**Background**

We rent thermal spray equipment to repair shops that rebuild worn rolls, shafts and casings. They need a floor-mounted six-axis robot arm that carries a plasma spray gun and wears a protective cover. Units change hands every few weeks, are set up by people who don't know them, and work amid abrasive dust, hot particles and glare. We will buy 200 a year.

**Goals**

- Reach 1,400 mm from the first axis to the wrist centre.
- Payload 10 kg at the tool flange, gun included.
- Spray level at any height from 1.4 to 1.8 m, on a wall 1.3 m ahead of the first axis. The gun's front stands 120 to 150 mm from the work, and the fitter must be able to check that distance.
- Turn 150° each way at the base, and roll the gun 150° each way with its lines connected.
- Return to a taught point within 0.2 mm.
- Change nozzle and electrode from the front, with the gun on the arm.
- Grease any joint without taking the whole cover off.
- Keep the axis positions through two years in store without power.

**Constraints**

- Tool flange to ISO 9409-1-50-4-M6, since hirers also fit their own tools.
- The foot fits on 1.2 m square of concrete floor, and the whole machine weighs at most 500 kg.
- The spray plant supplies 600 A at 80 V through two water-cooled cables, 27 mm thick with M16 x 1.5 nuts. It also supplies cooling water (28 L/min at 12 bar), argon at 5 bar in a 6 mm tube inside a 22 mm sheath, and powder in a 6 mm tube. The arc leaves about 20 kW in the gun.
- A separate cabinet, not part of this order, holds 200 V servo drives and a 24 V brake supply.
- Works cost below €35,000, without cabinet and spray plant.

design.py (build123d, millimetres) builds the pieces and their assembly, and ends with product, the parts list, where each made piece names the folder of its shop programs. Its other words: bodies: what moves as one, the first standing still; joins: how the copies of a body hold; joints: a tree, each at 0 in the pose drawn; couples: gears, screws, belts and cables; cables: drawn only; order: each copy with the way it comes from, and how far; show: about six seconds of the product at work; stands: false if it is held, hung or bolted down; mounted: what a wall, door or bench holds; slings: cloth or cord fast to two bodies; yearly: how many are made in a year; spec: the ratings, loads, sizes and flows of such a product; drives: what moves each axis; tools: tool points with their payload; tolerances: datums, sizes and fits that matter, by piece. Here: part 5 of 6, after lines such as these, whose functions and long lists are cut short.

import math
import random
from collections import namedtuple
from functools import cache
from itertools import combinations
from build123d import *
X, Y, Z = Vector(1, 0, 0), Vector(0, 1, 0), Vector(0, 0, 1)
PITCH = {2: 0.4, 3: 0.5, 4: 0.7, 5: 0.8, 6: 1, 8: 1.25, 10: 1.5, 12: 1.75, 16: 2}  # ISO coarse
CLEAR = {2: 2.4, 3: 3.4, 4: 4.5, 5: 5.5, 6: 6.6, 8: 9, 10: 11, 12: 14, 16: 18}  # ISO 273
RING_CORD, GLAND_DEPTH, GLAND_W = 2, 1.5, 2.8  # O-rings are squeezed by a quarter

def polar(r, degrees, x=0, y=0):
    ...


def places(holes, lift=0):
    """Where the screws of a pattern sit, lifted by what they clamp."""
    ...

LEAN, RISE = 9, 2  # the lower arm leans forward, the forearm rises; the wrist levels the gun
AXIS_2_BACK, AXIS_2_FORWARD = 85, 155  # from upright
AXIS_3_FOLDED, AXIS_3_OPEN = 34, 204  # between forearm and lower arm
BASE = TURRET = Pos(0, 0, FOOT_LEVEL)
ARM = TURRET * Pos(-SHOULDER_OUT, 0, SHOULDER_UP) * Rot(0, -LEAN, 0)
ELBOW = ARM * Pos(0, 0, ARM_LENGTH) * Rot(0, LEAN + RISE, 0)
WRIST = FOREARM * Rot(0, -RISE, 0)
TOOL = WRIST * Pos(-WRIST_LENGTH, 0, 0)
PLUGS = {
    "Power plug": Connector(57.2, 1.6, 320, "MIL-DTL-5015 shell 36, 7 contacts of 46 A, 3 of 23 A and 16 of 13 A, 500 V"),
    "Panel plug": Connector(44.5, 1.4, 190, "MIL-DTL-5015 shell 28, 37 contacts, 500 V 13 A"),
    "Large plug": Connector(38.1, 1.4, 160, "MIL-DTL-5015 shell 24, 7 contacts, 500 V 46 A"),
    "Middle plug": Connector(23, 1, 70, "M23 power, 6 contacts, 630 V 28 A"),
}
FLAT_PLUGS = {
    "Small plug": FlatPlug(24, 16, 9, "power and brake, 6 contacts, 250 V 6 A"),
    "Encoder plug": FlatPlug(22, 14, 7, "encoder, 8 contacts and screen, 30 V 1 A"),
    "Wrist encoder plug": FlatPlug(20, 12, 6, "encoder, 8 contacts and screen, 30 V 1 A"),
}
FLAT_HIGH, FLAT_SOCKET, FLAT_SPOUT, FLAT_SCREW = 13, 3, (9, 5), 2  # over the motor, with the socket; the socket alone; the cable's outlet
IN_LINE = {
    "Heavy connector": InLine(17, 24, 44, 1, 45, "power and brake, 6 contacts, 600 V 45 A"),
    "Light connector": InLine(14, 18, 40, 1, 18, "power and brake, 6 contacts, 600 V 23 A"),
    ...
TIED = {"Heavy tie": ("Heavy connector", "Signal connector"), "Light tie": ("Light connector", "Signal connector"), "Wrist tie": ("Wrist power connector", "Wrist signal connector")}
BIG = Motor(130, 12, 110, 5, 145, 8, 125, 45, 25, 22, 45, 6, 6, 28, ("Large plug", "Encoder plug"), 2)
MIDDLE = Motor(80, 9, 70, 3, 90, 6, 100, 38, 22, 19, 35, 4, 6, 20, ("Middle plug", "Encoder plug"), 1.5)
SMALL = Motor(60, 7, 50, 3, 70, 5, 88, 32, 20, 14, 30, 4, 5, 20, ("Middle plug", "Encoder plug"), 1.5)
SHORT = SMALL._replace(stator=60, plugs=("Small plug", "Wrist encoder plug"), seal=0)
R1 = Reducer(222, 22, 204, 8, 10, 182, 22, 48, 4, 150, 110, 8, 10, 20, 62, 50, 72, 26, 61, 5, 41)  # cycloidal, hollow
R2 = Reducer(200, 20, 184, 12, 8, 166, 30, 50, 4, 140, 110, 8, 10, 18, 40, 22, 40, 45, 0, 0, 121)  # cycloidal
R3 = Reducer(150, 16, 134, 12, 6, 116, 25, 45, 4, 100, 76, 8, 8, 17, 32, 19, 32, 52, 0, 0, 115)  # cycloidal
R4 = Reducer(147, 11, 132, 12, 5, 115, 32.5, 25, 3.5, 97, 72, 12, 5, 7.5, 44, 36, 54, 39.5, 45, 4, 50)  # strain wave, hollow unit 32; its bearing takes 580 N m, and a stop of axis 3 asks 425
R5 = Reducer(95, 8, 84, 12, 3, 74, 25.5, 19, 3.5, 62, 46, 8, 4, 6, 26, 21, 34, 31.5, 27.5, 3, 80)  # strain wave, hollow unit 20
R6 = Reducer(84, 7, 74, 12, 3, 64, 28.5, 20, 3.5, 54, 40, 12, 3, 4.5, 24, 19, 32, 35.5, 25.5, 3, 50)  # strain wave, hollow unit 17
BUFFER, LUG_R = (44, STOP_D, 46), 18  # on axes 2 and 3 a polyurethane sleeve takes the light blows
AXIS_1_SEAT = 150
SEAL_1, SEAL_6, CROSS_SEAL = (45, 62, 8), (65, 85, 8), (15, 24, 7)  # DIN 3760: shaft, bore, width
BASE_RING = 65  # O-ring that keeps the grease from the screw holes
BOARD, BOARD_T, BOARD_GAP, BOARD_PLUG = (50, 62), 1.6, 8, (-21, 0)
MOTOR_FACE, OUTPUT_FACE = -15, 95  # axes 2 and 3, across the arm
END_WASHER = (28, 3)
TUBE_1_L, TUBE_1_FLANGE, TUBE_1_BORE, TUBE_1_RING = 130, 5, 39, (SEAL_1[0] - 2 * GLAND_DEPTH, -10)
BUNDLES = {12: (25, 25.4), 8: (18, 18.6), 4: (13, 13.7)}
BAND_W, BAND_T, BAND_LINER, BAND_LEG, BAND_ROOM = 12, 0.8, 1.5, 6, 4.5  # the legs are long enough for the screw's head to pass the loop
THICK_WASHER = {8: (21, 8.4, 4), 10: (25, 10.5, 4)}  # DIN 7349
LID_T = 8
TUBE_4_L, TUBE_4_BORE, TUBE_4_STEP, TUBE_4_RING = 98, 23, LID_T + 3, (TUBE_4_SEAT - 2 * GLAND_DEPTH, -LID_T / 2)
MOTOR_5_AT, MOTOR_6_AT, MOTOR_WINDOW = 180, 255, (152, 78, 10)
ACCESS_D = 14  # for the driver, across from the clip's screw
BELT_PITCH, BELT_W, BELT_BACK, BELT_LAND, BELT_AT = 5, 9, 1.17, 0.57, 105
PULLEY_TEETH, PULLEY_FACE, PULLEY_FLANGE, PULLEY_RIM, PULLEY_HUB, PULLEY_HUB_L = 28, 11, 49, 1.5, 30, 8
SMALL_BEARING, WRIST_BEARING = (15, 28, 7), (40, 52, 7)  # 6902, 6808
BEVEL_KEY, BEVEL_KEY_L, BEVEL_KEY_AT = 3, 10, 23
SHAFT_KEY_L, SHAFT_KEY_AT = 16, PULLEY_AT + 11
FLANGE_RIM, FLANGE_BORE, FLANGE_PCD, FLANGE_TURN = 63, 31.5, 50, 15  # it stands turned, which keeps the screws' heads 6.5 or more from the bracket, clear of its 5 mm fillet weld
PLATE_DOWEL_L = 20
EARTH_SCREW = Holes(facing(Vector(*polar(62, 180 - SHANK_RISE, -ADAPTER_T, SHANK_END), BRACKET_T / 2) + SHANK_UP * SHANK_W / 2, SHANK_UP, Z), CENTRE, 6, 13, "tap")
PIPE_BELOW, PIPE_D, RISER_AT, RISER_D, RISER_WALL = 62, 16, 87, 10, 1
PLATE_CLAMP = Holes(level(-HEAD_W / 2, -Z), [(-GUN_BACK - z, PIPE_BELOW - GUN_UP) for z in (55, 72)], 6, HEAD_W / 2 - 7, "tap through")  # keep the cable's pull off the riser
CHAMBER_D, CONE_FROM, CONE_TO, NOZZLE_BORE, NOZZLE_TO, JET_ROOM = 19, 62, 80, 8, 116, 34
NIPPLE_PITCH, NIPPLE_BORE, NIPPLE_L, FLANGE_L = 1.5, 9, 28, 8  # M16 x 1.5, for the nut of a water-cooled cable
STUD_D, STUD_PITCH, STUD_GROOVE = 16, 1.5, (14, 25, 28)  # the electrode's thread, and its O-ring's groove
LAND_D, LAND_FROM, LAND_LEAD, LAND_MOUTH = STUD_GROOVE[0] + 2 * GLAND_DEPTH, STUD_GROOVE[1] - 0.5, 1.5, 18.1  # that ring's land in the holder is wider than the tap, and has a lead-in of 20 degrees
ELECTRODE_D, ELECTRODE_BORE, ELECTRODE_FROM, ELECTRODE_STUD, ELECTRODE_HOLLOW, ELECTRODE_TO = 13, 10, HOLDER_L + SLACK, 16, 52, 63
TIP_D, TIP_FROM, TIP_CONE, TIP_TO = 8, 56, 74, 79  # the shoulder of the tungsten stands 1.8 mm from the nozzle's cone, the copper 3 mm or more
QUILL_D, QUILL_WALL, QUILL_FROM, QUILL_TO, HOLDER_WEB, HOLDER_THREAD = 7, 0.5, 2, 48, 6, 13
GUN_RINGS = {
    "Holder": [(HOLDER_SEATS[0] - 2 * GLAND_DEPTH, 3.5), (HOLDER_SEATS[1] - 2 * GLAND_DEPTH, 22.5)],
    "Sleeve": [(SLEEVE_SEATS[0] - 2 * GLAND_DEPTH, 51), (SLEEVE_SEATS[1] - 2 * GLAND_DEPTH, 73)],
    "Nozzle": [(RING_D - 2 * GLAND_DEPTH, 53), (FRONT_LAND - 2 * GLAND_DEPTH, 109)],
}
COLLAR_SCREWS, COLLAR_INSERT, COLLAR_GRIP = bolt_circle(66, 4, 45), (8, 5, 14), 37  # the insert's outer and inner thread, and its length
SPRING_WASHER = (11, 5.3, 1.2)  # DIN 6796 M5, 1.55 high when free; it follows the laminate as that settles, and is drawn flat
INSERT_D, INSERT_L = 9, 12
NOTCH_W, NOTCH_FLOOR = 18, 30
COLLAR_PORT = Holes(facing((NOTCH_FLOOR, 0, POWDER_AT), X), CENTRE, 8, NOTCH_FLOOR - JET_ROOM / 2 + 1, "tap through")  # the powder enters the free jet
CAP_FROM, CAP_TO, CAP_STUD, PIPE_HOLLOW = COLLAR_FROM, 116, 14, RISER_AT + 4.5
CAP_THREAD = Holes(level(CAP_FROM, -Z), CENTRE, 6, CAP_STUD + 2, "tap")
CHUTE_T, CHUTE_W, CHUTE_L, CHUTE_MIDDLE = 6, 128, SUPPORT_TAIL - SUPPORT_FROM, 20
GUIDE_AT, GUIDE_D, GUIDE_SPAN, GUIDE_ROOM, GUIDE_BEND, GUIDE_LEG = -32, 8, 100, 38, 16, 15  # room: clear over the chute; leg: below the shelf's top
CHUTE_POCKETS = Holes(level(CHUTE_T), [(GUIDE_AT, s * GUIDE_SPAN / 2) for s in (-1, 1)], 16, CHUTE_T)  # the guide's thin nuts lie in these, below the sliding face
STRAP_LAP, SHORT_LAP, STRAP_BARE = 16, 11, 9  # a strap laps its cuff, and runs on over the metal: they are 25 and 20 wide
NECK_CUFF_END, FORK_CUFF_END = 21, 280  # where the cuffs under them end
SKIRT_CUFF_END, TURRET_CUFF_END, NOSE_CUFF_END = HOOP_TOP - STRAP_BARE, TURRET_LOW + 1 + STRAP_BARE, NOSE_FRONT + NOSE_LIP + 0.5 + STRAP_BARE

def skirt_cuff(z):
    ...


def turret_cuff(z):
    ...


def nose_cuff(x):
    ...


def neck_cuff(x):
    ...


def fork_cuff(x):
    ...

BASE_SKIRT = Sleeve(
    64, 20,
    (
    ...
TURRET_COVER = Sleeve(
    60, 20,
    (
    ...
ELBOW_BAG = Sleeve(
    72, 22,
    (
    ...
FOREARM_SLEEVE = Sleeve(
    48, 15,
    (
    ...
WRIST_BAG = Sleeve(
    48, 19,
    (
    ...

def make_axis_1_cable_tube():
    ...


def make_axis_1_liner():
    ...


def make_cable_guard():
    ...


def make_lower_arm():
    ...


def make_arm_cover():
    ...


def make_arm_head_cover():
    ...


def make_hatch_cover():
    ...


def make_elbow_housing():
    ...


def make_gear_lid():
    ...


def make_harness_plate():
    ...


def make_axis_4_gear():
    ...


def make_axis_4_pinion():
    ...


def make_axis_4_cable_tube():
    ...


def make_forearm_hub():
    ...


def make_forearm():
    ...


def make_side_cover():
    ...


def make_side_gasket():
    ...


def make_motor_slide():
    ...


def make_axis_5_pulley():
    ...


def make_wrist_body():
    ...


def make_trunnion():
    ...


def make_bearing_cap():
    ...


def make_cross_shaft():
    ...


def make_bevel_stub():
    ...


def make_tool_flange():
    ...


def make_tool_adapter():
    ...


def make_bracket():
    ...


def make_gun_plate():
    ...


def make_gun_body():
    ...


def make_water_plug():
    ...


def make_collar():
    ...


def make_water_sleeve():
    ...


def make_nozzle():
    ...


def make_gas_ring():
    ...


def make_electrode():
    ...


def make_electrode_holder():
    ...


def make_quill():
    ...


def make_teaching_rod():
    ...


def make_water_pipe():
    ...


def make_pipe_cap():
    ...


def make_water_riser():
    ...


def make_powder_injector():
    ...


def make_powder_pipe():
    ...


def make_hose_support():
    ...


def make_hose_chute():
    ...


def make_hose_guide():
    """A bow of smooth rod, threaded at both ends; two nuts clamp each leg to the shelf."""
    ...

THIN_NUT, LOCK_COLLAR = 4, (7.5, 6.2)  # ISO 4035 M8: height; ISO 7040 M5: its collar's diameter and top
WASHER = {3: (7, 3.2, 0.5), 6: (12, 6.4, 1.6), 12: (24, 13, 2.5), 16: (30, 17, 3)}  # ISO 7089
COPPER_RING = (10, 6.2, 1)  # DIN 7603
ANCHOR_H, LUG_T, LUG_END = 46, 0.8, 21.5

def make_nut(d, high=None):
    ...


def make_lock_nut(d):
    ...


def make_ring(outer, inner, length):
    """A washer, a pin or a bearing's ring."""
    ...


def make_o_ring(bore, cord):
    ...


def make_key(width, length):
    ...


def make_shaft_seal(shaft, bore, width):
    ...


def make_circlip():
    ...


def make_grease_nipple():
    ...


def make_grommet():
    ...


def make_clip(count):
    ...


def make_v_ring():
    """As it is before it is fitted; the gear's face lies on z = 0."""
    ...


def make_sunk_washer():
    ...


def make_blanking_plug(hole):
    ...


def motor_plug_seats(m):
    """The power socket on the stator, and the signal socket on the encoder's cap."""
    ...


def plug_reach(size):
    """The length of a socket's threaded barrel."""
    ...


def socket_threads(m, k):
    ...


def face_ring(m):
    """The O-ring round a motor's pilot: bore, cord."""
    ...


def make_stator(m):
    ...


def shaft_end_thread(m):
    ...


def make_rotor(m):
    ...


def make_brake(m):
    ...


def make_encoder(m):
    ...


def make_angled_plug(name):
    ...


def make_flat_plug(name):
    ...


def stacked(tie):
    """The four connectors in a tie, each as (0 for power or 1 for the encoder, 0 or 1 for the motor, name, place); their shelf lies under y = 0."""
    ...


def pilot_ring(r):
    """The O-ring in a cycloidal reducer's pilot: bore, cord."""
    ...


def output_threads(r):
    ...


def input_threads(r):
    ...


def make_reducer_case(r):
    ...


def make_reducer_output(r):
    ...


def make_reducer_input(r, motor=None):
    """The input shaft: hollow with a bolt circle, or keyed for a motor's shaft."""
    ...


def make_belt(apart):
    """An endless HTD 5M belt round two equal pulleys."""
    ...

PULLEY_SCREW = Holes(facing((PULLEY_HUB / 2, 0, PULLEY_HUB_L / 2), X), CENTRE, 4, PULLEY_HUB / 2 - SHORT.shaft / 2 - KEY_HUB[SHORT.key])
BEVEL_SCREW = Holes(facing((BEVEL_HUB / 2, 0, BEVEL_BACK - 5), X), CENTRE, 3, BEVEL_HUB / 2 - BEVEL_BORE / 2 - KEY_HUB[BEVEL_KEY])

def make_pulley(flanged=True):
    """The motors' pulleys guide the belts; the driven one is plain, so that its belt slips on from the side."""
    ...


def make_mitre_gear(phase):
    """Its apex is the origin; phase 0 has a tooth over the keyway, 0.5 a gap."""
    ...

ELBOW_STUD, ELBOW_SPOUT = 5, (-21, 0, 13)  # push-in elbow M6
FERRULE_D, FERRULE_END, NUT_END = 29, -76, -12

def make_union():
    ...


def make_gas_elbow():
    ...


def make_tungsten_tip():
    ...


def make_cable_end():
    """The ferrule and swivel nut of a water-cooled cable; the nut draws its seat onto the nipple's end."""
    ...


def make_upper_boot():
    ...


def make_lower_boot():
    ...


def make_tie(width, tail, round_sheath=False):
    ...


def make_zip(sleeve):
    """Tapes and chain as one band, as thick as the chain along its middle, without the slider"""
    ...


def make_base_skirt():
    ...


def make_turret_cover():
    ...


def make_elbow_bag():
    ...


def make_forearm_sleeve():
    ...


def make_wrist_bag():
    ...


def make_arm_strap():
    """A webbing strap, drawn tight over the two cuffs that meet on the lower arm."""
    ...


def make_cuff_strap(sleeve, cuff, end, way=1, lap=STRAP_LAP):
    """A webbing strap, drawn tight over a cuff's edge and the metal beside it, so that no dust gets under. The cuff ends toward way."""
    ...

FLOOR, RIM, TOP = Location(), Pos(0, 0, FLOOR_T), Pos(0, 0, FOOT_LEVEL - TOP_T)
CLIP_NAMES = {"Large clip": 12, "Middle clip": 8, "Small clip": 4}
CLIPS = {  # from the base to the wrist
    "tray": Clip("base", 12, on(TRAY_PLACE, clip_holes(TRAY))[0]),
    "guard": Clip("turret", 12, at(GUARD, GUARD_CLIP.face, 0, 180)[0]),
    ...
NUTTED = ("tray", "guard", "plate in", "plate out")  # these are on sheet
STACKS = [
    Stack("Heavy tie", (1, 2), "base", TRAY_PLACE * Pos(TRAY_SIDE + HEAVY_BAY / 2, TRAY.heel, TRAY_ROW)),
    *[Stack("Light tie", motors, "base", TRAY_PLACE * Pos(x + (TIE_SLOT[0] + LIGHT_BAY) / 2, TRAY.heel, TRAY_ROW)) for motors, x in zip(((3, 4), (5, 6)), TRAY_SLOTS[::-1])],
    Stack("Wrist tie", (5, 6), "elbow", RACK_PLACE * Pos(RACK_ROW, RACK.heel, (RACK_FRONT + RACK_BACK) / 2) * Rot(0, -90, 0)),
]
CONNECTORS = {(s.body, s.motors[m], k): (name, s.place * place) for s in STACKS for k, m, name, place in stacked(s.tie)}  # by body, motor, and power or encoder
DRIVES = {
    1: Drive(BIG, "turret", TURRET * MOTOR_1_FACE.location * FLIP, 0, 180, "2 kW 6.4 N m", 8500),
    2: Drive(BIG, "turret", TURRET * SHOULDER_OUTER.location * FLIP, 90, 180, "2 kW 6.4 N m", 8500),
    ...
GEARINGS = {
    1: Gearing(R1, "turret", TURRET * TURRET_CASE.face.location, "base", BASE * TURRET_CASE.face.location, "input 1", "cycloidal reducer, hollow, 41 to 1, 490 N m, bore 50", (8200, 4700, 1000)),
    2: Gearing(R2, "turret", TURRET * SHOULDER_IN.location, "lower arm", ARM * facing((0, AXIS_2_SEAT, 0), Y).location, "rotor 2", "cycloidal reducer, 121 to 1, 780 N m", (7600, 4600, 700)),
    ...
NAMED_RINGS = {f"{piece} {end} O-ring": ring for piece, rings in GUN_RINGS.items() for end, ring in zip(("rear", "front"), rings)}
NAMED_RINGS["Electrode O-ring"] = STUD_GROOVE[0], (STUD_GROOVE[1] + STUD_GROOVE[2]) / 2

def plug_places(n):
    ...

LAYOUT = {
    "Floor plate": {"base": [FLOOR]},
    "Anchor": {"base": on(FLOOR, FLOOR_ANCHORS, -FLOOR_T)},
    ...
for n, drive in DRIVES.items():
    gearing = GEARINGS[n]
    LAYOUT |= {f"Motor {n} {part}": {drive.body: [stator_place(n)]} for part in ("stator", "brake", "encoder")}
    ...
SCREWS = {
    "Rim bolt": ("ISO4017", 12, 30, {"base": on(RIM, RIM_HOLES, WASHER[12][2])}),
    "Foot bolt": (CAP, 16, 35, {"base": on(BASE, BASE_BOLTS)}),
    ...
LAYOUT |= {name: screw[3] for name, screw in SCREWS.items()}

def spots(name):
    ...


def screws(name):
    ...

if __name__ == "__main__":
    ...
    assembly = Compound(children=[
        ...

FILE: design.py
        *[place * make_ring(END_WASHER[0], CLEAR[8], END_WASHER[1]) for place in spots("End washer")],  # End washer
        *[place * make_axis_1_cable_tube() for place in spots("Axis 1 cable tube")],  # Axis 1 cable tube
        *[place * make_axis_1_liner() for place in spots("Axis 1 liner")],  # Axis 1 liner
        *[place * make_o_ring(TUBE_1_RING[0], RING_CORD) for place in spots("Tube O-ring")],  # Tube O-ring
        *[place * make_cable_guard() for place in spots("Cable guard")],  # Cable guard
        *[place * make_harness_plate() for place in spots("Harness plate")],  # Harness plate
        *[place * make_clip(12) for place in spots("Large clip")],  # Large clip
        *[place * make_clip(8) for place in spots("Middle clip")],  # Middle clip
        *[place * make_clip(4) for place in spots("Small clip")],  # Small clip
        *[place * make_nut(5) for place in spots("Clip nut")],  # Clip nut
        *[place * make_grommet() for place in spots("Grommet")],  # Grommet
        *[place * make_grease_nipple() for place in spots("Grease nipple")],  # Grease nipple
        *[place * make_ring(*COPPER_RING) for place in spots("Vent ring")],  # Vent ring
        *[place * make_lower_arm() for place in spots("Lower arm")],  # Lower arm
        *[place * make_ring(*THICK_WASHER[10]) for place in spots("Reducer 2 washer")],  # Reducer 2 washer
        *[place * make_ring(*THICK_WASHER[8]) for place in spots("Reducer 3 washer")],  # Reducer 3 washer
        *[place * make_arm_cover() for place in spots("Arm cover")],  # Arm cover
        *[place * make_arm_head_cover() for place in spots("Arm head cover")],  # Arm head cover
        *[place * make_hatch_cover() for place in spots("Hatch cover")],  # Hatch cover
        *[place * make_blanking_plug(ACCESS_D) for place in spots("Access plug")],  # Access plug
        *[place * make_elbow_housing() for place in spots("Elbow housing")],  # Elbow housing
        *[place * make_gear_lid() for place in spots("Gear lid")],  # Gear lid
        *[place * make_ring(6, 0, 2 * LID_T) for place in spots("Lid dowel")],  # Lid dowel
        *[place * make_v_ring() for place in spots("V-ring")],  # V-ring
        *[place * make_axis_4_gear() for place in spots("Axis 4 gear")],  # Axis 4 gear
        *[place * make_axis_4_pinion() for place in spots("Axis 4 pinion")],  # Axis 4 pinion
        *[place * make_sunk_washer() for place in spots("Pinion washer")],  # Pinion washer
        *[place * make_axis_4_cable_tube() for place in spots("Axis 4 cable tube")],  # Axis 4 cable tube
        *[place * make_o_ring(TUBE_4_RING[0], RING_CORD) for place in spots("Lid O-ring")],  # Lid O-ring
        *[place * make_ring(*WASHER[3]) for place in spots("Tube washer")],  # Tube washer
        *[place * make_ring(*WASHER[6]) for place in spots("Support washer")],  # Support washer
        *[place * make_hose_support() for place in spots("Hose support")],  # Hose support
        *[place * make_hose_chute() for place in spots("Hose chute")],  # Hose chute
        *[place * make_lock_nut(5) for place in spots("Chute lock nut")],  # Chute lock nut
        *[place * make_hose_guide() for place in spots("Hose guide")],  # Hose guide
        *[place * make_nut(GUIDE_D, THIN_NUT) for place in spots("Guide thin nut")],  # Guide thin nut
        *[place * make_nut(GUIDE_D) for place in spots("Guide nut")],  # Guide nut
        *[place * make_forearm_hub() for place in spots("Forearm hub")],  # Forearm hub
        *[place * make_forearm() for place in spots("Forearm")],  # Forearm
        *[place * make_blanking_plug(6) for place in spots("Blanking plug")],  # Blanking plug
        *[place * make_motor_slide() for place in spots("Motor slide")],  # Motor slide
        *[place * make_side_gasket() for place in spots("Side gasket")],  # Side gasket
        *[place * make_side_cover() for place in spots("Side cover")],  # Side cover
        *[place * make_belt(MOTOR_5_AT) for place in spots("Axis 5 belt")],  # Axis 5 belt
        *[place * make_belt(MOTOR_6_AT) for place in spots("Axis 6 belt")],  # Axis 6 belt
        *[place * make_pulley() for place in spots("Pulley")],  # Pulley
        *[place * make_pulley(flanged=False) for place in spots("Shaft pulley")],  # Shaft pulley
        *[place * make_axis_5_pulley() for place in spots("Axis 5 pulley")],  # Axis 5 pulley
        *[place * make_bearing_cap() for place in spots("Bearing cap")],  # Bearing cap
        *[place * make_ring(WRIST_BEARING[1], 43.7, WRIST_BEARING[2]) for place in spots("Wrist bearing outer ring")],  # Wrist bearing outer ring
        *[place * make_ring(43.6, WRIST_BEARING[0], WRIST_BEARING[2]) for place in spots("Wrist bearing inner ring")],  # Wrist bearing inner ring
        *[place * make_wrist_body() for place in spots("Wrist body")],  # Wrist body
        *[place * make_trunnion() for place in spots("Trunnion")],  # Trunnion
        *[place * make_ring(SMALL_BEARING[1], 19.3, SMALL_BEARING[2]) for place in spots("Shaft bearing outer ring")],  # Shaft bearing outer ring
        *[place * make_ring(19.2, SMALL_BEARING[0], SMALL_BEARING[2]) for place in spots("Shaft bearing inner ring")],  # Shaft bearing inner ring
        *[place * make_cross_shaft() for place in spots("Cross shaft")],  # Cross shaft
        *[place * make_shaft_seal(*CROSS_SEAL) for place in spots("Cross shaft seal")],  # Cross shaft seal
        *[place * make_circlip() for place in spots("Circlip")],  # Circlip
        *[place * make_key(SHORT.key, SHAFT_KEY_L) for place in spots("Shaft key")],  # Shaft key
        *[place * make_key(BEVEL_KEY, BEVEL_KEY_L) for place in spots("Mitre key")],  # Mitre key
        *[place * make_mitre_gear(0) for place in spots("Driving mitre gear")],  # Driving mitre gear
        *[place * make_mitre_gear(0.5) for place in spots("Driven mitre gear")],  # Driven mitre gear
        *[place * make_bevel_stub() for place in spots("Bevel stub")],  # Bevel stub
        *[place * make_shaft_seal(*SEAL_6) for place in spots("Axis 6 seal")],  # Axis 6 seal
        *[place * make_tool_flange() for place in spots("Tool flange")],  # Tool flange
        *[place * make_ring(6, 0, 16) for place in spots("Flange dowel")],  # Flange dowel
        *[place * make_ring(6, 0, PLATE_DOWEL_L) for place in spots("Plate dowel")],  # Plate dowel
        *[place * make_tool_adapter() for place in spots("Tool adapter")],  # Tool adapter
        *[place * make_bracket() for place in spots("Bracket")],  # Bracket
        *[place * make_nut(6) for place in spots("Earth nut")],  # Earth nut
        *[place * make_gun_plate() for place in spots("Gun plate")],  # Gun plate
        *[place * make_ring(*WASHER[6]) for place in spots("Plate washer")],  # Plate washer
        *[place * make_nut(6) for place in spots("Plate nut")],  # Plate nut
        *[place * make_gun_body() for place in spots("Gun body")],  # Gun body
        *[place * make_collar() for place in spots("Collar")],  # Collar
        *[place * make_water_sleeve() for place in spots("Water sleeve")],  # Water sleeve
        *[place * make_nozzle() for place in spots("Nozzle")],  # Nozzle
        *[place * make_gas_ring() for place in spots("Gas ring")],  # Gas ring
        *[place * make_electrode() for place in spots("Electrode")],  # Electrode
        *[place * make_tungsten_tip() for place in spots("Tungsten tip")],  # Tungsten tip
        *[place * make_electrode_holder() for place in spots("Electrode holder")],  # Electrode holder
        *[place * make_quill() for place in spots("Quill")],  # Quill
        *[place * make_teaching_rod() for place in spots("Teaching rod")],  # Teaching rod
        *[place * make_powder_pipe() for place in spots("Powder pipe")],  # Powder pipe
        *[place * make_upper_boot() for place in spots("Upper boot")],  # Upper boot
        *[place * make_water_pipe() for place in spots("Water pipe")],  # Water pipe
        *[place * make_pipe_cap() for place in spots("Pipe cap")],  # Pipe cap
        *[place * make_lower_boot() for place in spots("Lower boot")],  # Lower boot
        *[place * make_o_ring(GUN_RINGS["Holder"][0][0], RING_CORD) for place in spots("Holder rear O-ring")],  # Holder rear O-ring
        *[place * make_o_ring(GUN_RINGS["Holder"][1][0], RING_CORD) for place in spots("Holder front O-ring")],  # Holder front O-ring
        *[place * make_o_ring(GUN_RINGS["Sleeve"][0][0], RING_CORD) for place in spots("Sleeve rear O-ring")],  # Sleeve rear O-ring
        *[place * make_o_ring(GUN_RINGS["Sleeve"][1][0], RING_CORD) for place in spots("Sleeve front O-ring")],  # Sleeve front O-ring
        *[place * make_o_ring(GUN_RINGS["Nozzle"][0][0], RING_CORD) for place in spots("Nozzle rear O-ring")],  # Nozzle rear O-ring
        *[place * make_o_ring(GUN_RINGS["Nozzle"][1][0], RING_CORD) for place in spots("Nozzle front O-ring")],  # Nozzle front O-ring
        *[place * make_o_ring(STUD_GROOVE[0], RING_CORD) for place in spots("Electrode O-ring")],  # Electrode O-ring
        *[place * make_cable_end() for place in spots("Cable end")],  # Cable end
        *[place * make_water_riser() for place in spots("Water riser")],  # Water riser
        *[place * make_powder_injector() for place in spots("Powder injector")],  # Powder injector
        *[place * make_union() for place in spots("Powder union")],  # Powder union
        *[place * make_ring(INSERT_D, 6, INSERT_L) for place in spots("Gas insert")],  # Gas insert
        *[place * make_ring(*COLLAR_INSERT) for place in spots("Collar insert")],  # Collar insert
        *[place * make_ring(*SPRING_WASHER) for place in spots("Collar washer")],  # Collar washer
        *[place * make_gas_elbow() for place in spots("Gas elbow")],  # Gas elbow
        *[place * make_water_plug() for place in spots("Water plug")],  # Water plug
        *[place * make_tie(4.8, 5, True) for place in spots("Boot tie")],  # Boot tie
        *[place * make_tie(9, 4) for place in spots("Boot band")],  # Boot band
        *[place * make_base_skirt() for place in spots("Base skirt")],  # Base skirt
        *[place * make_zip(BASE_SKIRT) for place in spots("Skirt zip")],  # Skirt zip
        *[place * make_turret_cover() for place in spots("Turret cover")],  # Turret cover
        *[place * make_zip(TURRET_COVER) for place in spots("Turret zip")],  # Turret zip
        *[place * make_elbow_bag() for place in spots("Elbow bag")],  # Elbow bag
        *[place * make_zip(ELBOW_BAG) for place in spots("Elbow zip")],  # Elbow zip
        *[place * make_forearm_sleeve() for place in spots("Forearm sleeve")],  # Forearm sleeve
        *[place * make_zip(FOREARM_SLEEVE) for place in spots("Forearm zip")],  # Forearm zip
        *[place * make_wrist_bag() for place in spots("Wrist bag")],  # Wrist bag
        *[place * make_zip(WRIST_BAG) for place in spots("Wrist zip")],  # Wrist zip
        *[place * make_arm_strap() for place in spots("Arm strap")],  # Arm strap
        *[place * make_cuff_strap(FOREARM_SLEEVE, neck_cuff, NECK_CUFF_END, lap=SHORT_LAP) for place in spots("Neck strap")],  # Neck strap
        *[place * make_cuff_strap(WRIST_BAG, fork_cuff, FORK_CUFF_END) for place in spots("Fork strap")],  # Fork strap
        *[place * make_cuff_strap(BASE_SKIRT, skirt_cuff, SKIRT_CUFF_END) for place in spots("Skirt strap")],  # Skirt strap
        *[place * make_cuff_strap(TURRET_COVER, turret_cuff, TURRET_CUFF_END, -1) for place in spots("Turret strap")],  # Turret strap
        *[place * make_cuff_strap(WRIST_BAG, nose_cuff, NOSE_CUFF_END, -1, SHORT_LAP) for place in spots("Nose strap")],  # Nose strap
        *[place * make_angled_plug("Power plug") for place in spots("Power plug")],  # Power plug
        *[place * make_angled_plug("Panel plug") for place in spots("Panel plug")],  # Panel plug
        *[place * make_angled_plug("Large plug") for place in spots("Large plug")],  # Large plug
        *[place * make_angled_plug("Middle plug") for place in spots("Middle plug")],  # Middle plug
        *[place * make_flat_plug("Small plug") for place in spots("Small plug")],  # Small plug
        *[place * make_flat_plug("Encoder plug") for place in spots("Encoder plug")],  # Encoder plug
        *[place * make_flat_plug("Wrist encoder plug") for place in spots("Wrist encoder plug")],  # Wrist encoder plug
        *[place * make_stator(BIG) for place in spots("Motor 1 stator")],  # Motor 1 stator
        *[place * make_brake(BIG) for place in spots("Motor 1 brake")],  # Motor 1 brake
        *[place * make_encoder(BIG) for place in spots("Motor 1 encoder")],  # Motor 1 encoder
        *[place * make_rotor(BIG) for place in spots("Motor 1 rotor")],  # Motor 1 rotor
        *[place * make_key(BIG.key, BIG.key_l) for place in spots("Motor 1 key")],  # Motor 1 key
        *[place * make_reducer_case(R1) for place in spots("Reducer 1 case")],  # Reducer 1 case
        *[place * make_reducer_output(R1) for place in spots("Reducer 1 output")],  # Reducer 1 output
        *[place * make_reducer_input(R1) for place in spots("Reducer 1 input")],  # Reducer 1 input
        *[place * make_o_ring(*face_ring(BIG)) for place in spots("Motor 1 O-ring")],  # Motor 1 O-ring
        *[place * make_o_ring(*pilot_ring(R1)) for place in spots("Reducer 1 O-ring")],  # Reducer 1 O-ring
        *[place * make_stator(BIG) for place in spots("Motor 2 stator")],  # Motor 2 stator
        *[place * make_brake(BIG) for place in spots("Motor 2 brake")],  # Motor 2 brake
        *[place * make_encoder(BIG) for place in spots("Motor 2 encoder")],  # Motor 2 encoder
        *[place * make_rotor(BIG) for place in spots("Motor 2 rotor")],  # Motor 2 rotor
        *[place * make_key(BIG.key, BIG.key_l) for place in spots("Motor 2 key")],  # Motor 2 key
        *[place * make_reducer_case(R2) for place in spots("Reducer 2 case")],  # Reducer 2 case
        *[place * make_reducer_output(R2) for place in spots("Reducer 2 output")],  # Reducer 2 output
        *[place * make_reducer_input(R2, BIG) for place in spots("Reducer 2 input")],  # Reducer 2 input
        *[place * make_o_ring(*face_ring(BIG)) for place in spots("Motor 2 O-ring")],  # Motor 2 O-ring
        *[place * make_o_ring(*pilot_ring(R2)) for place in spots("Reducer 2 O-ring")],  # Reducer 2 O-ring
        *[place * make_stator(MIDDLE) for place in spots("Motor 3 stator")],  # Motor 3 stator
        *[place * make_brake(MIDDLE) for place in spots("Motor 3 brake")],  # Motor 3 brake
        *[place * make_encoder(MIDDLE) for place in spots("Motor 3 encoder")],  # Motor 3 encoder
        *[place * make_rotor(MIDDLE) for place in spots("Motor 3 rotor")],  # Motor 3 rotor
        *[place * make_key(MIDDLE.key, MIDDLE.key_l) for place in spots("Motor 3 key")],  # Motor 3 key
        *[place * make_reducer_case(R3) for place in spots("Reducer 3 case")],  # Reducer 3 case
        *[place * make_reducer_output(R3) for place in spots("Reducer 3 output")],  # Reducer 3 output
        *[place * make_reducer_input(R3, MIDDLE) for place in spots("Reducer 3 input")],  # Reducer 3 input
        *[place * make_o_ring(*face_ring(MIDDLE)) for place in spots("Motor 3 O-ring")],  # Motor 3 O-ring
        *[place * make_o_ring(*pilot_ring(R3)) for place in spots("Reducer 3 O-ring")],  # Reducer 3 O-ring
        *[place * make_stator(SMALL) for place in spots("Motor 4 stator")],  # Motor 4 stator
        *[place * make_brake(SMALL) for place in spots("Motor 4 brake")],  # Motor 4 brake
        *[place * make_encoder(SMALL) for place in spots("Motor 4 encoder")],  # Motor 4 encoder
        *[place * make_rotor(SMALL) for place in spots("Motor 4 rotor")],  # Motor 4 rotor
        *[place * make_key(SMALL.key, SMALL.key_l) for place in spots("Motor 4 key")],  # Motor 4 key
        *[place * make_reducer_case(R4) for place in spots("Reducer 4 case")],  # Reducer 4 case
        *[place * make_reducer_output(R4) for place in spots("Reducer 4 output")],  # Reducer 4 output
        *[place * make_reducer_input(R4) for place in spots("Reducer 4 input")],  # Reducer 4 input
        *[place * make_o_ring(*face_ring(SMALL)) for place in spots("Motor 4 O-ring")],  # Motor 4 O-ring
        *[place * make_stator(SHORT) for place in spots("Motor 5 stator")],  # Motor 5 stator
        *[place * make_brake(SHORT) for place in spots("Motor 5 brake")],  # Motor 5 brake
        *[place * make_encoder(SHORT) for place in spots("Motor 5 encoder")],  # Motor 5 encoder
        *[place * make_rotor(SHORT) for place in spots("Motor 5 rotor")],  # Motor 5 rotor
        *[place * make_key(SHORT.key, SHORT.key_l) for place in spots("Motor 5 key")],  # Motor 5 key

        *[place * make_reducer_case(R5) for place in spots("Reducer 5 case")],  # Reducer 5 case
        *[place * make_reducer_output(R5) for place in spots("Reducer 5 output")],  # Reducer 5 output
        *[place * make_reducer_input(R5) for place in spots("Reducer 5 input")],  # Reducer 5 input
        *[place * make_stator(SHORT) for place in spots("Motor 6 stator")],  # Motor 6 stator
        *[place * make_brake(SHORT) for place in spots("Motor 6 brake")],  # Motor 6 brake
        *[place * make_encoder(SHORT) for place in spots("Motor 6 encoder")],  # Motor 6 encoder
        *[place * make_rotor(SHORT) for place in spots("Motor 6 rotor")],  # Motor 6 rotor
        *[place * make_key(SHORT.key, SHORT.key_l) for place in spots("Motor 6 key")],  # Motor 6 key
        *[place * make_reducer_case(R6) for place in spots("Reducer 6 case")],  # Reducer 6 case
        *[place * make_reducer_output(R6) for place in spots("Reducer 6 output")],  # Reducer 6 output
        *[place * make_reducer_input(R6) for place in spots("Reducer 6 input")],  # Reducer 6 input
        *screws("Rim bolt"),  # Rim bolt
        *screws("Foot bolt"),  # Foot bolt
        *screws("Panel screw"),  # Panel screw
        *screws("Earth bolt"),  # Earth bolt
        *screws("Socket screw"),  # Socket screw
        *screws("Power socket screw"),  # Power socket screw
        *screws("Tray screw"),  # Tray screw
        *screws("Leg screw"),  # Leg screw
        *screws("Battery lid screw"),  # Battery lid screw
        *screws("Standoff screw"),  # Standoff screw
        *screws("Board screw"),  # Board screw
        *screws("Dog screw"),  # Dog screw
        *screws("Dog set screw"),  # Dog set screw
        *screws("Vent screw"),  # Vent screw
        *screws("Guard screw"),  # Guard screw
        *screws("Plug screw"),  # Plug screw
        *screws("Clip screw"),  # Clip screw
        *screws("Reducer 1 case screw"),  # Reducer 1 case screw
        *screws("Reducer 2 case screw"),  # Reducer 2 case screw
        *screws("Reducer 3 case screw"),  # Reducer 3 case screw
        *screws("Reducer 4 case screw"),  # Reducer 4 case screw
        *screws("Reducer 5 case screw"),  # Reducer 5 case screw
        *screws("Reducer 6 case screw"),  # Reducer 6 case screw
        *screws("Reducer 1 output screw"),  # Reducer 1 output screw
        *screws("Reducer 2 output screw"),  # Reducer 2 output screw
        *screws("Reducer 3 output screw"),  # Reducer 3 output screw
        *screws("Reducer 4 output screw"),  # Reducer 4 output screw
        *screws("Reducer 5 output screw"),  # Reducer 5 output screw
        *screws("Reducer 6 output screw"),  # Reducer 6 output screw
        *screws("Reducer 1 input screw"),  # Reducer 1 input screw
        *screws("Reducer 4 input screw"),  # Reducer 4 input screw
        *screws("Reducer 5 input screw"),  # Reducer 5 input screw
        *screws("Reducer 6 input screw"),  # Reducer 6 input screw
        *screws("Motor 1 screw"),  # Motor 1 screw
        *screws("Motor 2 screw"),  # Motor 2 screw
        *screws("Motor 3 screw"),  # Motor 3 screw
        *screws("Motor 4 screw"),  # Motor 4 screw
        *screws("Motor 5 screw"),  # Motor 5 screw
        *screws("Motor 6 screw"),  # Motor 6 screw
        *screws("End screw"),  # End screw
        *screws("Tube screw"),  # Tube screw
        *screws("Lid tube screw"),  # Lid tube screw
        *screws("Arm cover screw"),  # Arm cover screw
        *screws("Lid screw"),  # Lid screw
        *screws("Support screw"),  # Support screw
        *screws("Chute screw"),  # Chute screw
        *screws("Pinion set screw"),  # Pinion set screw
        *screws("Pinion end screw"),  # Pinion end screw
        *screws("Forearm screw"),  # Forearm screw
        *screws("Slide screw"),  # Slide screw
        *screws("Side cover screw"),  # Side cover screw
        *screws("Pulley set screw"),  # Pulley set screw
        *screws("Mitre set screw"),  # Mitre set screw
        *screws("Cap screw"),  # Cap screw
        *screws("Trunnion screw"),  # Trunnion screw
        *screws("Adapter screw"),  # Adapter screw
        *screws("Earth screw"),  # Earth screw
        *screws("Plate bolt"),  # Plate bolt
        *screws("Plate stud"),  # Plate stud
        *screws("Gun screw"),  # Gun screw
        *screws("Collar screw"),  # Collar screw
        *screws("Pipe set screw"),  # Pipe set screw
        *screws("Rod set screw"),  # Rod set screw
    ])


# ================================================================ the product


def copies(name, body=None):
    bodies = [b for b, group in LAYOUT[name].items() for _ in group]
    return [f"{name}-{k + 1}" for k, b in enumerate(bodies) if body in (None, b)]


def point(frame, at=(0, 0, 0)):
    return [round(v, 3) for v in (frame * Pos(Vector(at))).position]


def heading(frame, way=Z):
    return [round(v, 6) for v in (frame * Pos(Vector(way).normalized())).position - frame.position]


def thread(male, d, start, end, pitch=None):
    return {"male": male, "d": d, "pitch": pitch or PITCH[d], "from": list(start), "to": list(end)}


def tapped(*patterns):
    return [thread(False, h.d, point(place), point(place, (0, 0, -h.depth))) for h in patterns for place in places(h)]


def nipple(male):
    return thread(male, PIPE_D, (0, 0, -NIPPLE_L), (0, 0, NUT_END), NIPPLE_PITCH)


def made(name, material, finish, **more):
    return {name: {"folder": name.lower().replace(" ", "_"), "material": material, "finish": finish, **more}}


def bought(name, sold_as, material=None, finish=None, **more):
    return {name: {"bought": sold_as, **({"material": material, "finish": finish or material} if material else {}), **more}}


BLACK, ARM_PAINT, MOTOR_PAINT, BLUE = "#1d1f21 paint", "#e8781e paint", "#222426 paint", "#1f4a9c plastic"
SILVER = "aluminium"  # glass cloth, faced with aluminium foil
STEEL, ALLOY, CAST_ALLOY, GEAR_STEEL, BRASS, LAMINATE = "mild steel S235", "aluminium 6061-T6", "aluminium A356", "case-hardening steel 16MnCr5", "brass C360", "phenolic laminate"
ZIPS = {"Base skirt": "Skirt zip", "Turret cover": "Turret zip", "Wrist bag": "Wrist zip", "Forearm sleeve": "Forearm zip", "Elbow bag": "Elbow zip"}
PIECES = {}
for entry in (
    *[made(name, STEEL, BLACK) for name in ("Floor plate", "Pedestal rim", "Pedestal side", "Pedestal top", "Hose support")],
    made("Base", "cast iron", ARM_PAINT),
    made("Turret", "ductile iron", ARM_PAINT),
    made("Lower arm", CAST_ALLOY, ARM_PAINT),  # in temper T6, as is the forearm
    made("Elbow housing", "ductile iron", ARM_PAINT),
    made("Forearm", CAST_ALLOY, ARM_PAINT),
    *[made(name, "aluminium 5052-H32", ARM_PAINT) for name in ("Arm cover", "Arm head cover", "Hatch cover", "Side cover")],
    made("Harness plate", "aluminium 5052-H32", "aluminium"),
    *[made(name, STEEL, "zinc steel") for name in ("Connector plate", "Battery lid", "Harness tray", "Skirt hoop", "Hoop leg", "Cable guard", "Motor slide", "Tool adapter")],
    *[made(name, GEAR_STEEL, "ground steel") for name in ("Centre gear", "Axis 1 pinion", "Axis 4 gear", "Axis 4 pinion")],
    *[made(name, "steel C45", "blackened steel") for name in ("Axis 1 cable tube", "Forearm hub", "Trunnion")],
    made("Stop dog", "steel C45", "blackened steel"),  # normalised and left soft, to bend without breaking
    *[made(name, "alloy steel 42CrMo4", "ground steel") for name in ("Cross shaft", "Bevel stub", "Tool flange")],
    *[made(name, ALLOY, "aluminium") for name in ("Gear lid", "Wrist body", "Bearing cap", "Axis 5 pulley")],
    made("Bracket", STEEL, "zinc steel", threads=tapped(EARTH_SCREW)),
    # Each sleeve is sewn from flat panels, and is drawn as one skin with its seams; its hems are drawn single
    *[made(name, "fabric", SILVER) for name in ZIPS],
    *[bought(name, "open-end zip no. 8 on flame-retardant aramid tape, cut to length", "fabric", SILVER) for name in ZIPS.values()],
    *[bought(f"{where} strap", "flame-retardant webbing strap with hook-and-loop end", "fabric", "black fabric") for where in ("Neck", "Fork")],
    *[bought(f"{where} strap", "aluminised webbing strap with hook-and-loop end", "fabric", SILVER) for where in ("Skirt", "Turret", "Arm", "Nose")],
    *[made(name, "acetal (POM)", "white plastic") for name in ("Axis 1 liner", "Axis 4 cable tube")],
    made("Side gasket", "rubber NBR", "black rubber"),
    made("Battery board", "FR4", "green plastic"),
    made("Gun plate", LAMINATE, "#8a5033 plastic"),
    *[made(name, LAMINATE, "#4a3236 plastic") for name in ("Gun body", "Water plug")],
    made("Pipe cap", LAMINATE, "#47282b plastic", threads=tapped(CAP_THREAD)),
    made("Collar", ALLOY, "#0c7a63 paint", threads=tapped(COLLAR_PORT)),
    made("Teaching rod", "stainless steel 303", "stainless steel"),
    made("Powder pipe", "stainless steel 304", "stainless steel"),
    made("Hose chute", "acetal (POM)", "#1d1f21 plastic"),
    made("Hose guide", "stainless steel 304", "stainless steel", threads=[thread(True, GUIDE_D, (0, y, -GUIDE_LEG), (0, y, CHUTE_T)) for _, y in CHUTE_POCKETS.points]),
    made("Nozzle", "copper", "copper"),
    made("Electrode", "copper", "copper", threads=[thread(True, STUD_D, (0, 0, ELECTRODE_STUD), (0, 0, STUD_GROOVE[1]), STUD_PITCH)]),
    made("Electrode holder", BRASS, "brass", threads=[thread(False, STUD_D, (0, 0, LAND_FROM), (0, 0, HOLDER_THREAD), STUD_PITCH), nipple(True)]),
    *[made(name, BRASS, "brass") for name in ("Water sleeve", "Quill")],
    made("Water pipe", BRASS, "brass", threads=[thread(True, CAP_THREAD.d, (0, 0, CAP_FROM + CAP_STUD), (0, 0, CAP_FROM + 2)), nipple(True)]),
    made("Water riser", "copper", "copper"),
    made("Powder injector", "copper", "copper", threads=[thread(True, COLLAR_PORT.d, (0, 0, JET_ROOM / 2), (0, 0, NOTCH_FLOOR - 2))]),
    # Cap screws in the arm are class 12.9. Screws in metal go in with thread-locker; those in laminate and its inserts are tightened to 2 N m.
    *[bought(name, f"{standard} M{d}x{length}") for name, (standard, d, length, _) in SCREWS.items() if name != "Pipe set screw"],
    # These bear on the live pipe, and so are of insulating stuff
    bought("Pipe set screw", "grub screw M6 x 10, glass-filled polyamide throughout", "PA6", "black plastic", threads=[thread(True, PLATE_CLAMP.d, (0, 0, 0), (0, 0, -10))]),
    # The anchors' 125 mm of resin bond lie in the floor, which isn't drawn
    bought("Anchor", "bonded anchor stud M16, as far as it stands above the floor", "steel", "zinc steel", threads=[thread(True, 16, (0, 0, 0), (0, 0, ANCHOR_H))]),
    bought("Anchor washer", "ISO7089 M16"),
    bought("Anchor nut", "ISO4032 M16"),
    bought("Rim washer", "ISO7089 M12"),
    *[bought(f"Reducer {n} washer", "thick washer DIN 7349, {} x {} x {}, hardened".format(*THICK_WASHER[r.out_screw]), "steel", "blackened steel") for n, r in ((2, R2), (3, R3))],
    *[bought(name, "ISO7089 M6") for name in ("Plate washer", "Support washer")],
    bought("Tube washer", "ISO7089 M3"),
    bought("Vent ring", "flat sealing ring DIN 7603 6 x 10 x 1, copper, for M6", "copper"),
    bought("Earth lug", "insulated cable lug for 2.5 mm2, eye 6.4", "copper", "tin", grams=1.1),
    *[bought(name, "ISO4032 M6") for name in ("Plate nut", "Earth nut", "Lug nut")],
    bought("Foot dowel", "ISO2338 10x30"),
    *[bought(name, "ISO2338 6x16") for name in ("Flange dowel", "Lid dowel")],
    bought("Plate dowel", f"ISO2338 6x{PLATE_DOWEL_L}"),
    bought("Clip nut", "ISO4032 M5"),
    bought("Chute lock nut", "ISO7040 M5"),
    bought("Guide thin nut", f"ISO4035 M{GUIDE_D}"),
    bought("Guide nut", f"ISO4032 M{GUIDE_D}"),
    *[bought(name, f"loop clamp DIN 3016-1 with long legs, {BUNDLES[count][0]} x {BAND_W}, steel with rubber profile, for M5", "steel", "black rubber", grams=count + 2) for name, count in CLIP_NAMES.items()],
    bought("Pinion washer", "countersunk shaft end washer 20 x 3, for M5", "steel", "blackened steel"),
    bought("V-ring", "V-ring face seal VA-25, for shafts of 24 to 27, nbr", "rubber", "black rubber"),
    bought("End washer", "shaft end washer 28 x 9 x 3", "steel", "blackened steel"),
    bought("Standoff", "brass pillar M3 x 8, tapped through", "brass", threads=[thread(False, 3, (0, 0, 0), (0, 0, BOARD_GAP))]),
    *[bought(name, "rotary shaft seal {} x {} x {}, type A, nbr".format(*size), "rubber", "black rubber") for name, size in (("Axis 1 seal", SEAL_1), ("Axis 6 seal", SEAL_6), ("Cross shaft seal", CROSS_SEAL))],
    *[bought(name, f"circular panel socket, square flange, {c.rating}, IP67", "aluminium", "#4b5238 paint", grams=c.grams / 2, threads=[thread(True, c.d, (0, 0, 3), (0, 0, 5 + plug_reach(c.d)), c.pitch)])
      for name, c in (("Power socket", PLUGS["Power plug"]), ("Panel socket", PLUGS["Panel plug"]))],
    *[bought(name, f"angled circular plug, keyed, with coupling nut and cable clamp, {c.rating}, IP67", "aluminium", "#2b2d2f plastic", grams=c.grams, threads=[thread(False, c.d, (0, 0, 1), (0, 0, plug_reach(c.d)), c.pitch)]) for name, c in PLUGS.items()],
    *[bought(name, f"flat servo motor plug, keyed, {c.length} x {c.wide} x {FLAT_HIGH} with its socket, {c.rating}, IP67", "PBT-GF30", "#2b2d2f plastic", grams=c.grams) for name, c in FLAT_PLUGS.items()],
    *[bought(name, f"in-line plug and socket, keyed and locking, {c.rating}", "PA6", "#2b2d2f plastic", grams=c.grams) for name, c in IN_LINE.items()],
    *[bought(name, "cable tie 4.8 x 200", "PA6", "black plastic", flexible=True) for name in TIED],
    bought("Buffer", "buffer sleeve {} x {} x {}, polyurethane rubber, 90 Shore A".format(*BUFFER), "rubber", "#c9a227 rubber"),
    bought("Grommet", "split rubber grommet for a 40 mm hole, 40 x 32, 2 mm panel", "rubber", "black rubber", flexible=True),
    bought("Access plug", f"rubber blanking plug for a {ACCESS_D} mm hole", "rubber", "black rubber"),
    bought("Blanking plug", "rubber blanking plug for a 6 mm hole", "rubber", "black rubber"),
    bought("Grease nipple", "cone-head lubricator M6", "zinc steel", grams=3.1, threads=[thread(True, 6, (0, 0, -5.5), (0, 0, 0))]),
    *[bought(f"Axis {n} belt", f"timing belt round-tooth 5 mm, 9 wide, endless, {2 * apart + PULLEY_TEETH * BELT_PITCH} long", "rubber", "black rubber", flexible=True) for n, apart in ((5, MOTOR_5_AT), (6, MOTOR_6_AT))],
    *[bought(name, f"timing pulley HTD 5M, 28 teeth, for a 9 mm belt, {rims}, bore 14 with keyway", "aluminium", threads=tapped(PULLEY_SCREW)) for name, rims in (("Pulley", "flanged"), ("Shaft pulley", "without flanges"))],
    # Their backlash is set by foil shims under the trunnion's and the stub's flanges, which aren't drawn
    *[bought(f"{role} mitre gear", "mitre gear, module 1.5, 24 teeth, hardened, bore 10 with keyway", "steel", "ground steel", threads=tapped(BEVEL_SCREW)) for role in ("Driving", "Driven")],
    *[bought(f"Wrist bearing {ring} ring", "thin section bearing 6808-2RS, 40 x 52 x 7, radial, 3.4 kN, sealed and greased for life", "bearing steel", "ground steel", grams=16) for ring in ("outer", "inner")],
    *[bought(f"Shaft bearing {ring} ring", "deep groove ball bearing 6902-2RS, 15 x 28 x 7, sealed and greased for life", "bearing steel", "ground steel", grams=grams) for ring, grams in (("outer", 11), ("inner", 6))],
    bought("Circlip", "shaft circlip DIN 471 15 x 1, groove 14.3 x 1.1", "spring steel", "blackened spring steel", flexible=True),
    *[bought(name, f"parallel key DIN6885 A {w} x {w} x {length}, steel C45", "steel C45", "steel")
      for name, w, length in (("Shaft key", SHORT.key, SHAFT_KEY_L), ("Mitre key", BEVEL_KEY, BEVEL_KEY_L), *[(f"Motor {n} key", d.motor.key, d.motor.key_l) for n, d in DRIVES.items()])],
    *[bought(name, f"ORING {bore:g}x{RING_CORD}") for name, bore in (("Base O-ring", BASE_RING), ("Tube O-ring", TUBE_1_RING[0]), ("Lid O-ring", TUBE_4_RING[0]))],
    *[bought(name, f"O-ring {bore:g} x {RING_CORD}, FKM 75", "rubber FKM", "black rubber") for name, (bore, _) in NAMED_RINGS.items()],
    bought("Gas ring", "swirl ring for a plasma gun, boron nitride ceramic, 28 x 19 x 12, four tangential jets", "ceramic", "white plastic", grams=7),
    bought("Collar insert", "screw-in brass insert M5 in M8, 14 long", "brass", threads=[thread(male, d, (0, 0, COLLAR_INSERT[2]), (0, 0, 0)) for male, d in zip((True, False), COLLAR_INSERT)]),
    bought("Collar washer", "conical spring washer DIN 6796 M5", "spring steel", "blackened spring steel"),
    bought("Tungsten tip", f"lanthanated tungsten pin {TIP_D} x {TIP_TO - TIP_FROM}, ground to a point", "tungsten", "ground steel", grams=19),
    bought("Cable end", "end of a water-cooled cable, 800 A, with swivel nut M16 x 1.5", "brass", threads=[nipple(False)]),
    bought("Gas insert", "brass insert M6, 9 x 12, tapped through, for bonding in", "brass", threads=[thread(False, 6, (0, 0, INSERT_L), (0, 0, 0))]),
    bought("Powder union", "compression union, 5 mm pipe to 6 mm tube, stainless", "stainless steel"),
    bought("Gas elbow", "one-piece push-in angle fitting, M6 stud, for 6 mm tube, 10 bar", "brass", "nickel", grams=8, threads=[thread(True, 6, (0, 0, -ELBOW_STUD), (0, 0, 0))]),
    bought("Upper boot", "insulating boot for a water-cooled cable, 45 x 162", "rubber", "#2c2b30 rubber"),
    bought("Lower boot", "insulating boot for a water-cooled cable, 43 x 186", "rubber", "#232426 rubber"),
    bought("Boot tie", "cable tie 4.8 x 250", "PA6", "black plastic", flexible=True),
    bought("Boot band", "cable tie 9 x 200", "PA6", "#1f7a58 plastic", flexible=True),
):
    PIECES |= entry
for n, drive in DRIVES.items():
    m, gearing = drive.motor, GEARINGS[n]
    servo = f"AC servo motor {m.side} frame, 200 V {drive.rating}, with 24 V brake, absolute encoder and thermal protector" + ", oil seal on the shaft" * bool(m.seal)
    power, signal = (
        [thread(True, PLUGS[name].d, point(seat), point(seat, (0, 0, plug_reach(PLUGS[name].d))), PLUGS[name].pitch)] if name in PLUGS else tapped(socket_threads(m, k))
        for k, (name, seat) in enumerate(zip(m.plugs, motor_plug_seats(m)))
    )
    PIECES |= bought(f"Motor {n} stator", servo, "steel", MOTOR_PAINT, grams=0.55 * drive.grams, threads=power)
    PIECES |= bought(f"Motor {n} rotor", servo, "steel", "ground steel", grams=0.24 * drive.grams, threads=tapped(shaft_end_thread(m)))
    PIECES |= bought(f"Motor {n} brake", servo, "steel", MOTOR_PAINT, grams=0.18 * drive.grams)
    PIECES |= bought(f"Motor {n} encoder", servo, "aluminium", "#a81e1e plastic", grams=0.03 * drive.grams, threads=signal)
    for part, grams, threads in zip(("case", "output", "input"), gearing.grams, ([], [output_threads(gearing.reducer)], [input_threads(gearing.reducer)] * bool(gearing.reducer.in_screw))):
        PIECES |= bought(f"Reducer {n} {part}", gearing.rating, "steel", "ground steel", grams=grams, threads=tapped(*threads))
    if m.seal:
        PIECES |= bought(f"Motor {n} O-ring", "ORING {:g}x{:g}".format(*face_ring(m)))
    if n < 4:
        PIECES |= bought(f"Reducer {n} O-ring", "ORING {:g}x{:g}".format(*pilot_ring(gearing.reducer)))

BODIES = {}
for name, layout in LAYOUT.items():
    for body in layout:
        BODIES.setdefault(body, []).extend(copies(name, body))


def hinge(name, on_body, moves, frame, way=Z, **more):
    return {"name": name, "type": "hinge", "on": on_body, "moves": moves, "at": point(frame), "axis": heading(frame, way), **more}


def geared(follows, drive, ratio, *between, **more):
    return {"follows": follows, "drive": drive, "ratio": ratio, "between": list(between), **more}


def dowelled(face, seat, fit, pin, zone):
    """The tolerances of one half of the tool's joint: the dowel's hole is placed from the face and from the centring seat under it."""
    on_face, on_seat = point(face.location, polar(FLANGE_PCD / 2, -45)), point(face.location, (seat / 2, 0, -2))
    return {"datums": [on_face, on_seat], "features": [{"at": on_seat, "size": fit}, {"at": point(*places(pin, -pin.depth / 2)), "size": "H7", "position": zone}]}


ELBOW_ANGLE = 90 + LEAN + RISE  # between forearm and lower arm, as it stands
# With the gun's lines on, the controller's soft limits hold axis 4, axis 6 and the two added together to half a turn each way
GUN_ROLL = 180
SOFT_LIMITS = [{"sum_of": axes, "range": [-GUN_ROLL, GUN_ROLL]} for axes in (["axis 4"], ["axis 6"], ["axis 4", "axis 6"])]
# These are the bare arm's ranges, which the controller keeps; the dogs stand just beyond those of axes 1 to 3.
# Where the gun would meet the arm, or the jacket would bind, the program keeps clear; that doesn't limit the ranges here
AXES = [
    hinge("axis 1", "base", "turret", BASE * Pos(0, 0, AXIS_1_SEAT), range=[-170, 170]),
    hinge("axis 2", "turret", "lower arm", ARM * Pos(0, OUTPUT_FACE, 0), -Y, range=[-AXIS_2_BACK - LEAN, AXIS_2_FORWARD - LEAN]),
    hinge("axis 3", "lower arm", "elbow", ELBOW * Pos(0, OUTPUT_FACE, 0), Y, range=[AXIS_3_FOLDED - ELBOW_ANGLE, AXIS_3_OPEN - ELBOW_ANGLE]),
    hinge("axis 4", "elbow", "forearm", GEARINGS[4].place, range=[-210, 210]),
    hinge("axis 5", "forearm", "wrist", WRIST, Y, range=[RISE - 130, RISE + 130]),
    hinge("axis 6", "wrist", "tool", TOOL, -X, range=[-360, 360]),
]
# N m rated and peak at the joint, degrees a second. The torque is the lesser of the reducer's rating and
# what the motor gives through its gearing, at 80% for the cycloidal and 70% for the strain wave units.
RATINGS = {1: (490, 1225, 140), 2: (620, 1850, 160), 3: (220, 610, 170), 4: (57, 170, 450), 5: (34, 74, 375), 6: (16, 34, 550)}


# ---------------------------------------------------------------- order of assembly


def put(name, way=Z, travel=None, body=None, only=slice(None), also=()):
    """A step that brings copies in along a direction of their own."""
    names = copies(name, body)[only]
    length = SCREWS[name][2] + 5 if name in SCREWS else 60
    return {"put": names + [c for other in also for c in copies(other, body)[only]], "from": heading(spots(name)[int(names[0].rsplit("-", 1)[1]) - 1], way), "travel": travel or length}


def each(name, way=Z, travel=None, body=None):
    return [put(name, way, travel, body, slice(k, k + 1)) for k in range(len(copies(name, body)))]


def laid(name, how, body=None):
    return [{"put": [copy], "in_place": how} for copy in copies(name, body)]


def unit(name, frame, way, travel, *built):
    """What is built aside, and then brought in as one."""
    return [{"group": name, "steps": list(built)}, {"put": ["@" + name], "from": heading(frame, way), "travel": travel}]


def motor(n):
    parts = [{"put": [f"Motor {n} {part}-1" for part in ("stator", "rotor", "brake", "encoder")]}, put(f"Motor {n} key", travel=10)]
    return parts + ([put(f"Motor {n} O-ring")] if DRIVES[n].motor.seal else [])


def plugs(n):
    numbers = [(name, sum(name in DRIVES[k].motor.plugs for k in range(1, n + 1))) for name in DRIVES[n].motor.plugs]
    first, last = (2 * sum(name in FLAT_PLUGS for k in range(1, end) for name in DRIVES[k].motor.plugs) for end in (n, n + 1))
    return [{"put": [f"{name}-{k}" for name, k in numbers], "from": heading(plug_places(n)[0]), "travel": 20}, put("Plug screw", only=slice(first, last))]


def reducer(n):
    return [{"put": [f"Reducer {n} {part}-1" for part in ("case", "output", "input")]}] + (laid(f"Reducer {n} O-ring", "opened") if n < 4 else [])


def one_of(group, member):
    return slice(list(group).index(member), list(group).index(member) + 1)


def clip(where, travel=30, path=None):
    """A clip is closed round the harness, and screwed down."""
    name = next(name for name, count in CLIP_NAMES.items() if count == CLIPS[where].cables)
    step = put(name, Z, travel, only=one_of([w for w, c in CLIPS.items() if c.cables == CLIPS[where].cables], where))
    nut = [put("Clip nut", travel=6, only=one_of(NUTTED, where))] if where in NUTTED else []
    return [{"put": step["put"], "path": path} if path else step, put("Clip screw", travel=130 if path else travel, only=one_of(CLIPS, where)), *nut]


def in_tie_of(stack):
    """The copies of a stack: its connectors, and last its tie."""
    keys = [(stack.body, stack.motors[m], k) for k, m, _, _ in stacked(stack.tie)]
    alike = lambda key: [other for other in CONNECTORS if CONNECTORS[other][0] == CONNECTORS[key][0]]
    return [f"{CONNECTORS[key][0]}-{alike(key).index(key) + 1}" for key in keys] + [f"{stack.tie}-{[s.motors for s in STACKS if s.tie == stack.tie].index(stack.motors) + 1}"]


def tied_down(body):
    steps_of = lambda s: [{"put": [copy], "from": heading(s.place, Y), "travel": 12} for copy in in_tie_of(s)[:-1]] + [{"put": in_tie_of(s)[-1:], "in_place": "tied"}]
    return [step for s in STACKS if s.body == body for step in steps_of(s)]


def dogs(body):
    return [step for name in ("Stop dog", "Dog screw", "Buffer") for step in each(name, body=body)]


def grease_ports(body):
    return [step for name in ("Grease nipple", "Vent ring", "Vent screw") for step in each(name, travel=15, body=body)]


def rings(piece):
    return [step for name in NAMED_RINGS if name.startswith(piece) for step in laid(name, "opened")]


def zipped(sleeve):
    """A sleeve is opened, laid round the arm, and its zip is drawn shut."""
    return laid(sleeve, "opened") + laid(ZIPS[sleeve], "opened")


def wrist_motor(n):
    """It comes in low, for its plugs to pass the window. The belt goes on before the slide is screwed tight."""
    k, rotor = n - 5, f"rotor {n}"
    return [
        {"group": f"motor {n}", "steps": [*motor(n), *plugs(n), put("Motor slide", only=slice(k, k + 1)), put(f"Motor {n} screw"), put("Pulley", body=rotor), put("Pulley set screw", body=rotor)]},
        {"put": [f"@motor {n}"], "path": [[0, 35 * (2 * k - 1), 0], [0, 0, -6], [0, 135 * (2 * k - 1), 0]]},
        *laid(f"Axis {n} belt", "wound"), put("Slide screw", only=slice(4 * k, 4 * k + 4)),
    ]


# The harness is made on the bench in three parts, which meet at the in-line connectors:
# - the connector plate with its twelve tails;
# - the arm's twelve cables. Each is threaded by its lower connector, down the lower arm and down through axis 1, the two heavy ones first (29 across their corners, in the liner's 33),
#   and out of the base's window, where it is plugged, tied and clipped to the tray before that slides in;
# - the forearm's four cables. They go in through a motor's window with their clip on, and back through axis 4 (connectors of 15 in a bore of 23).
#   From that clip they are 280 long or more, which lets motors 5 and 6 be plugged outside; the slack lies under motor 6.
ORDER = [
    put("Floor plate"), put("Anchor"), put("Anchor washer"), put("Anchor nut"),
    *unit("pedestal", FLOOR, Z, 50, put("Pedestal rim"), *each("Pedestal side"), put("Pedestal top"), put("Foot dowel")),
    put("Rim washer"), put("Rim bolt"),
    *unit(
        "axis 1", BASE, Z, 50,
        put("Turret"),
        *unit("reducer 1", GEARINGS[1].place, Z, 70, *reducer(1), put("Centre gear"), put("Reducer 1 input screw")),
        put("Reducer 1 case screw"), *dogs("turret"), put("Dog set screw"),
        *unit("base", BASE, -Z, 60, put("Base"), put("Axis 1 seal"), put("Base O-ring"), *unit("hoop", BASE, Z, 170, put("Skirt hoop"), *each("Hoop leg", -Y, 20)), put("Leg screw")),
        put("Reducer 1 output screw"), *unit("cable tube", TURRET, Z, 140, put("Axis 1 cable tube"), *laid("Tube O-ring", "opened")), put("Tube screw"), put("Axis 1 liner", travel=150),
    ),
    put("Foot bolt"),
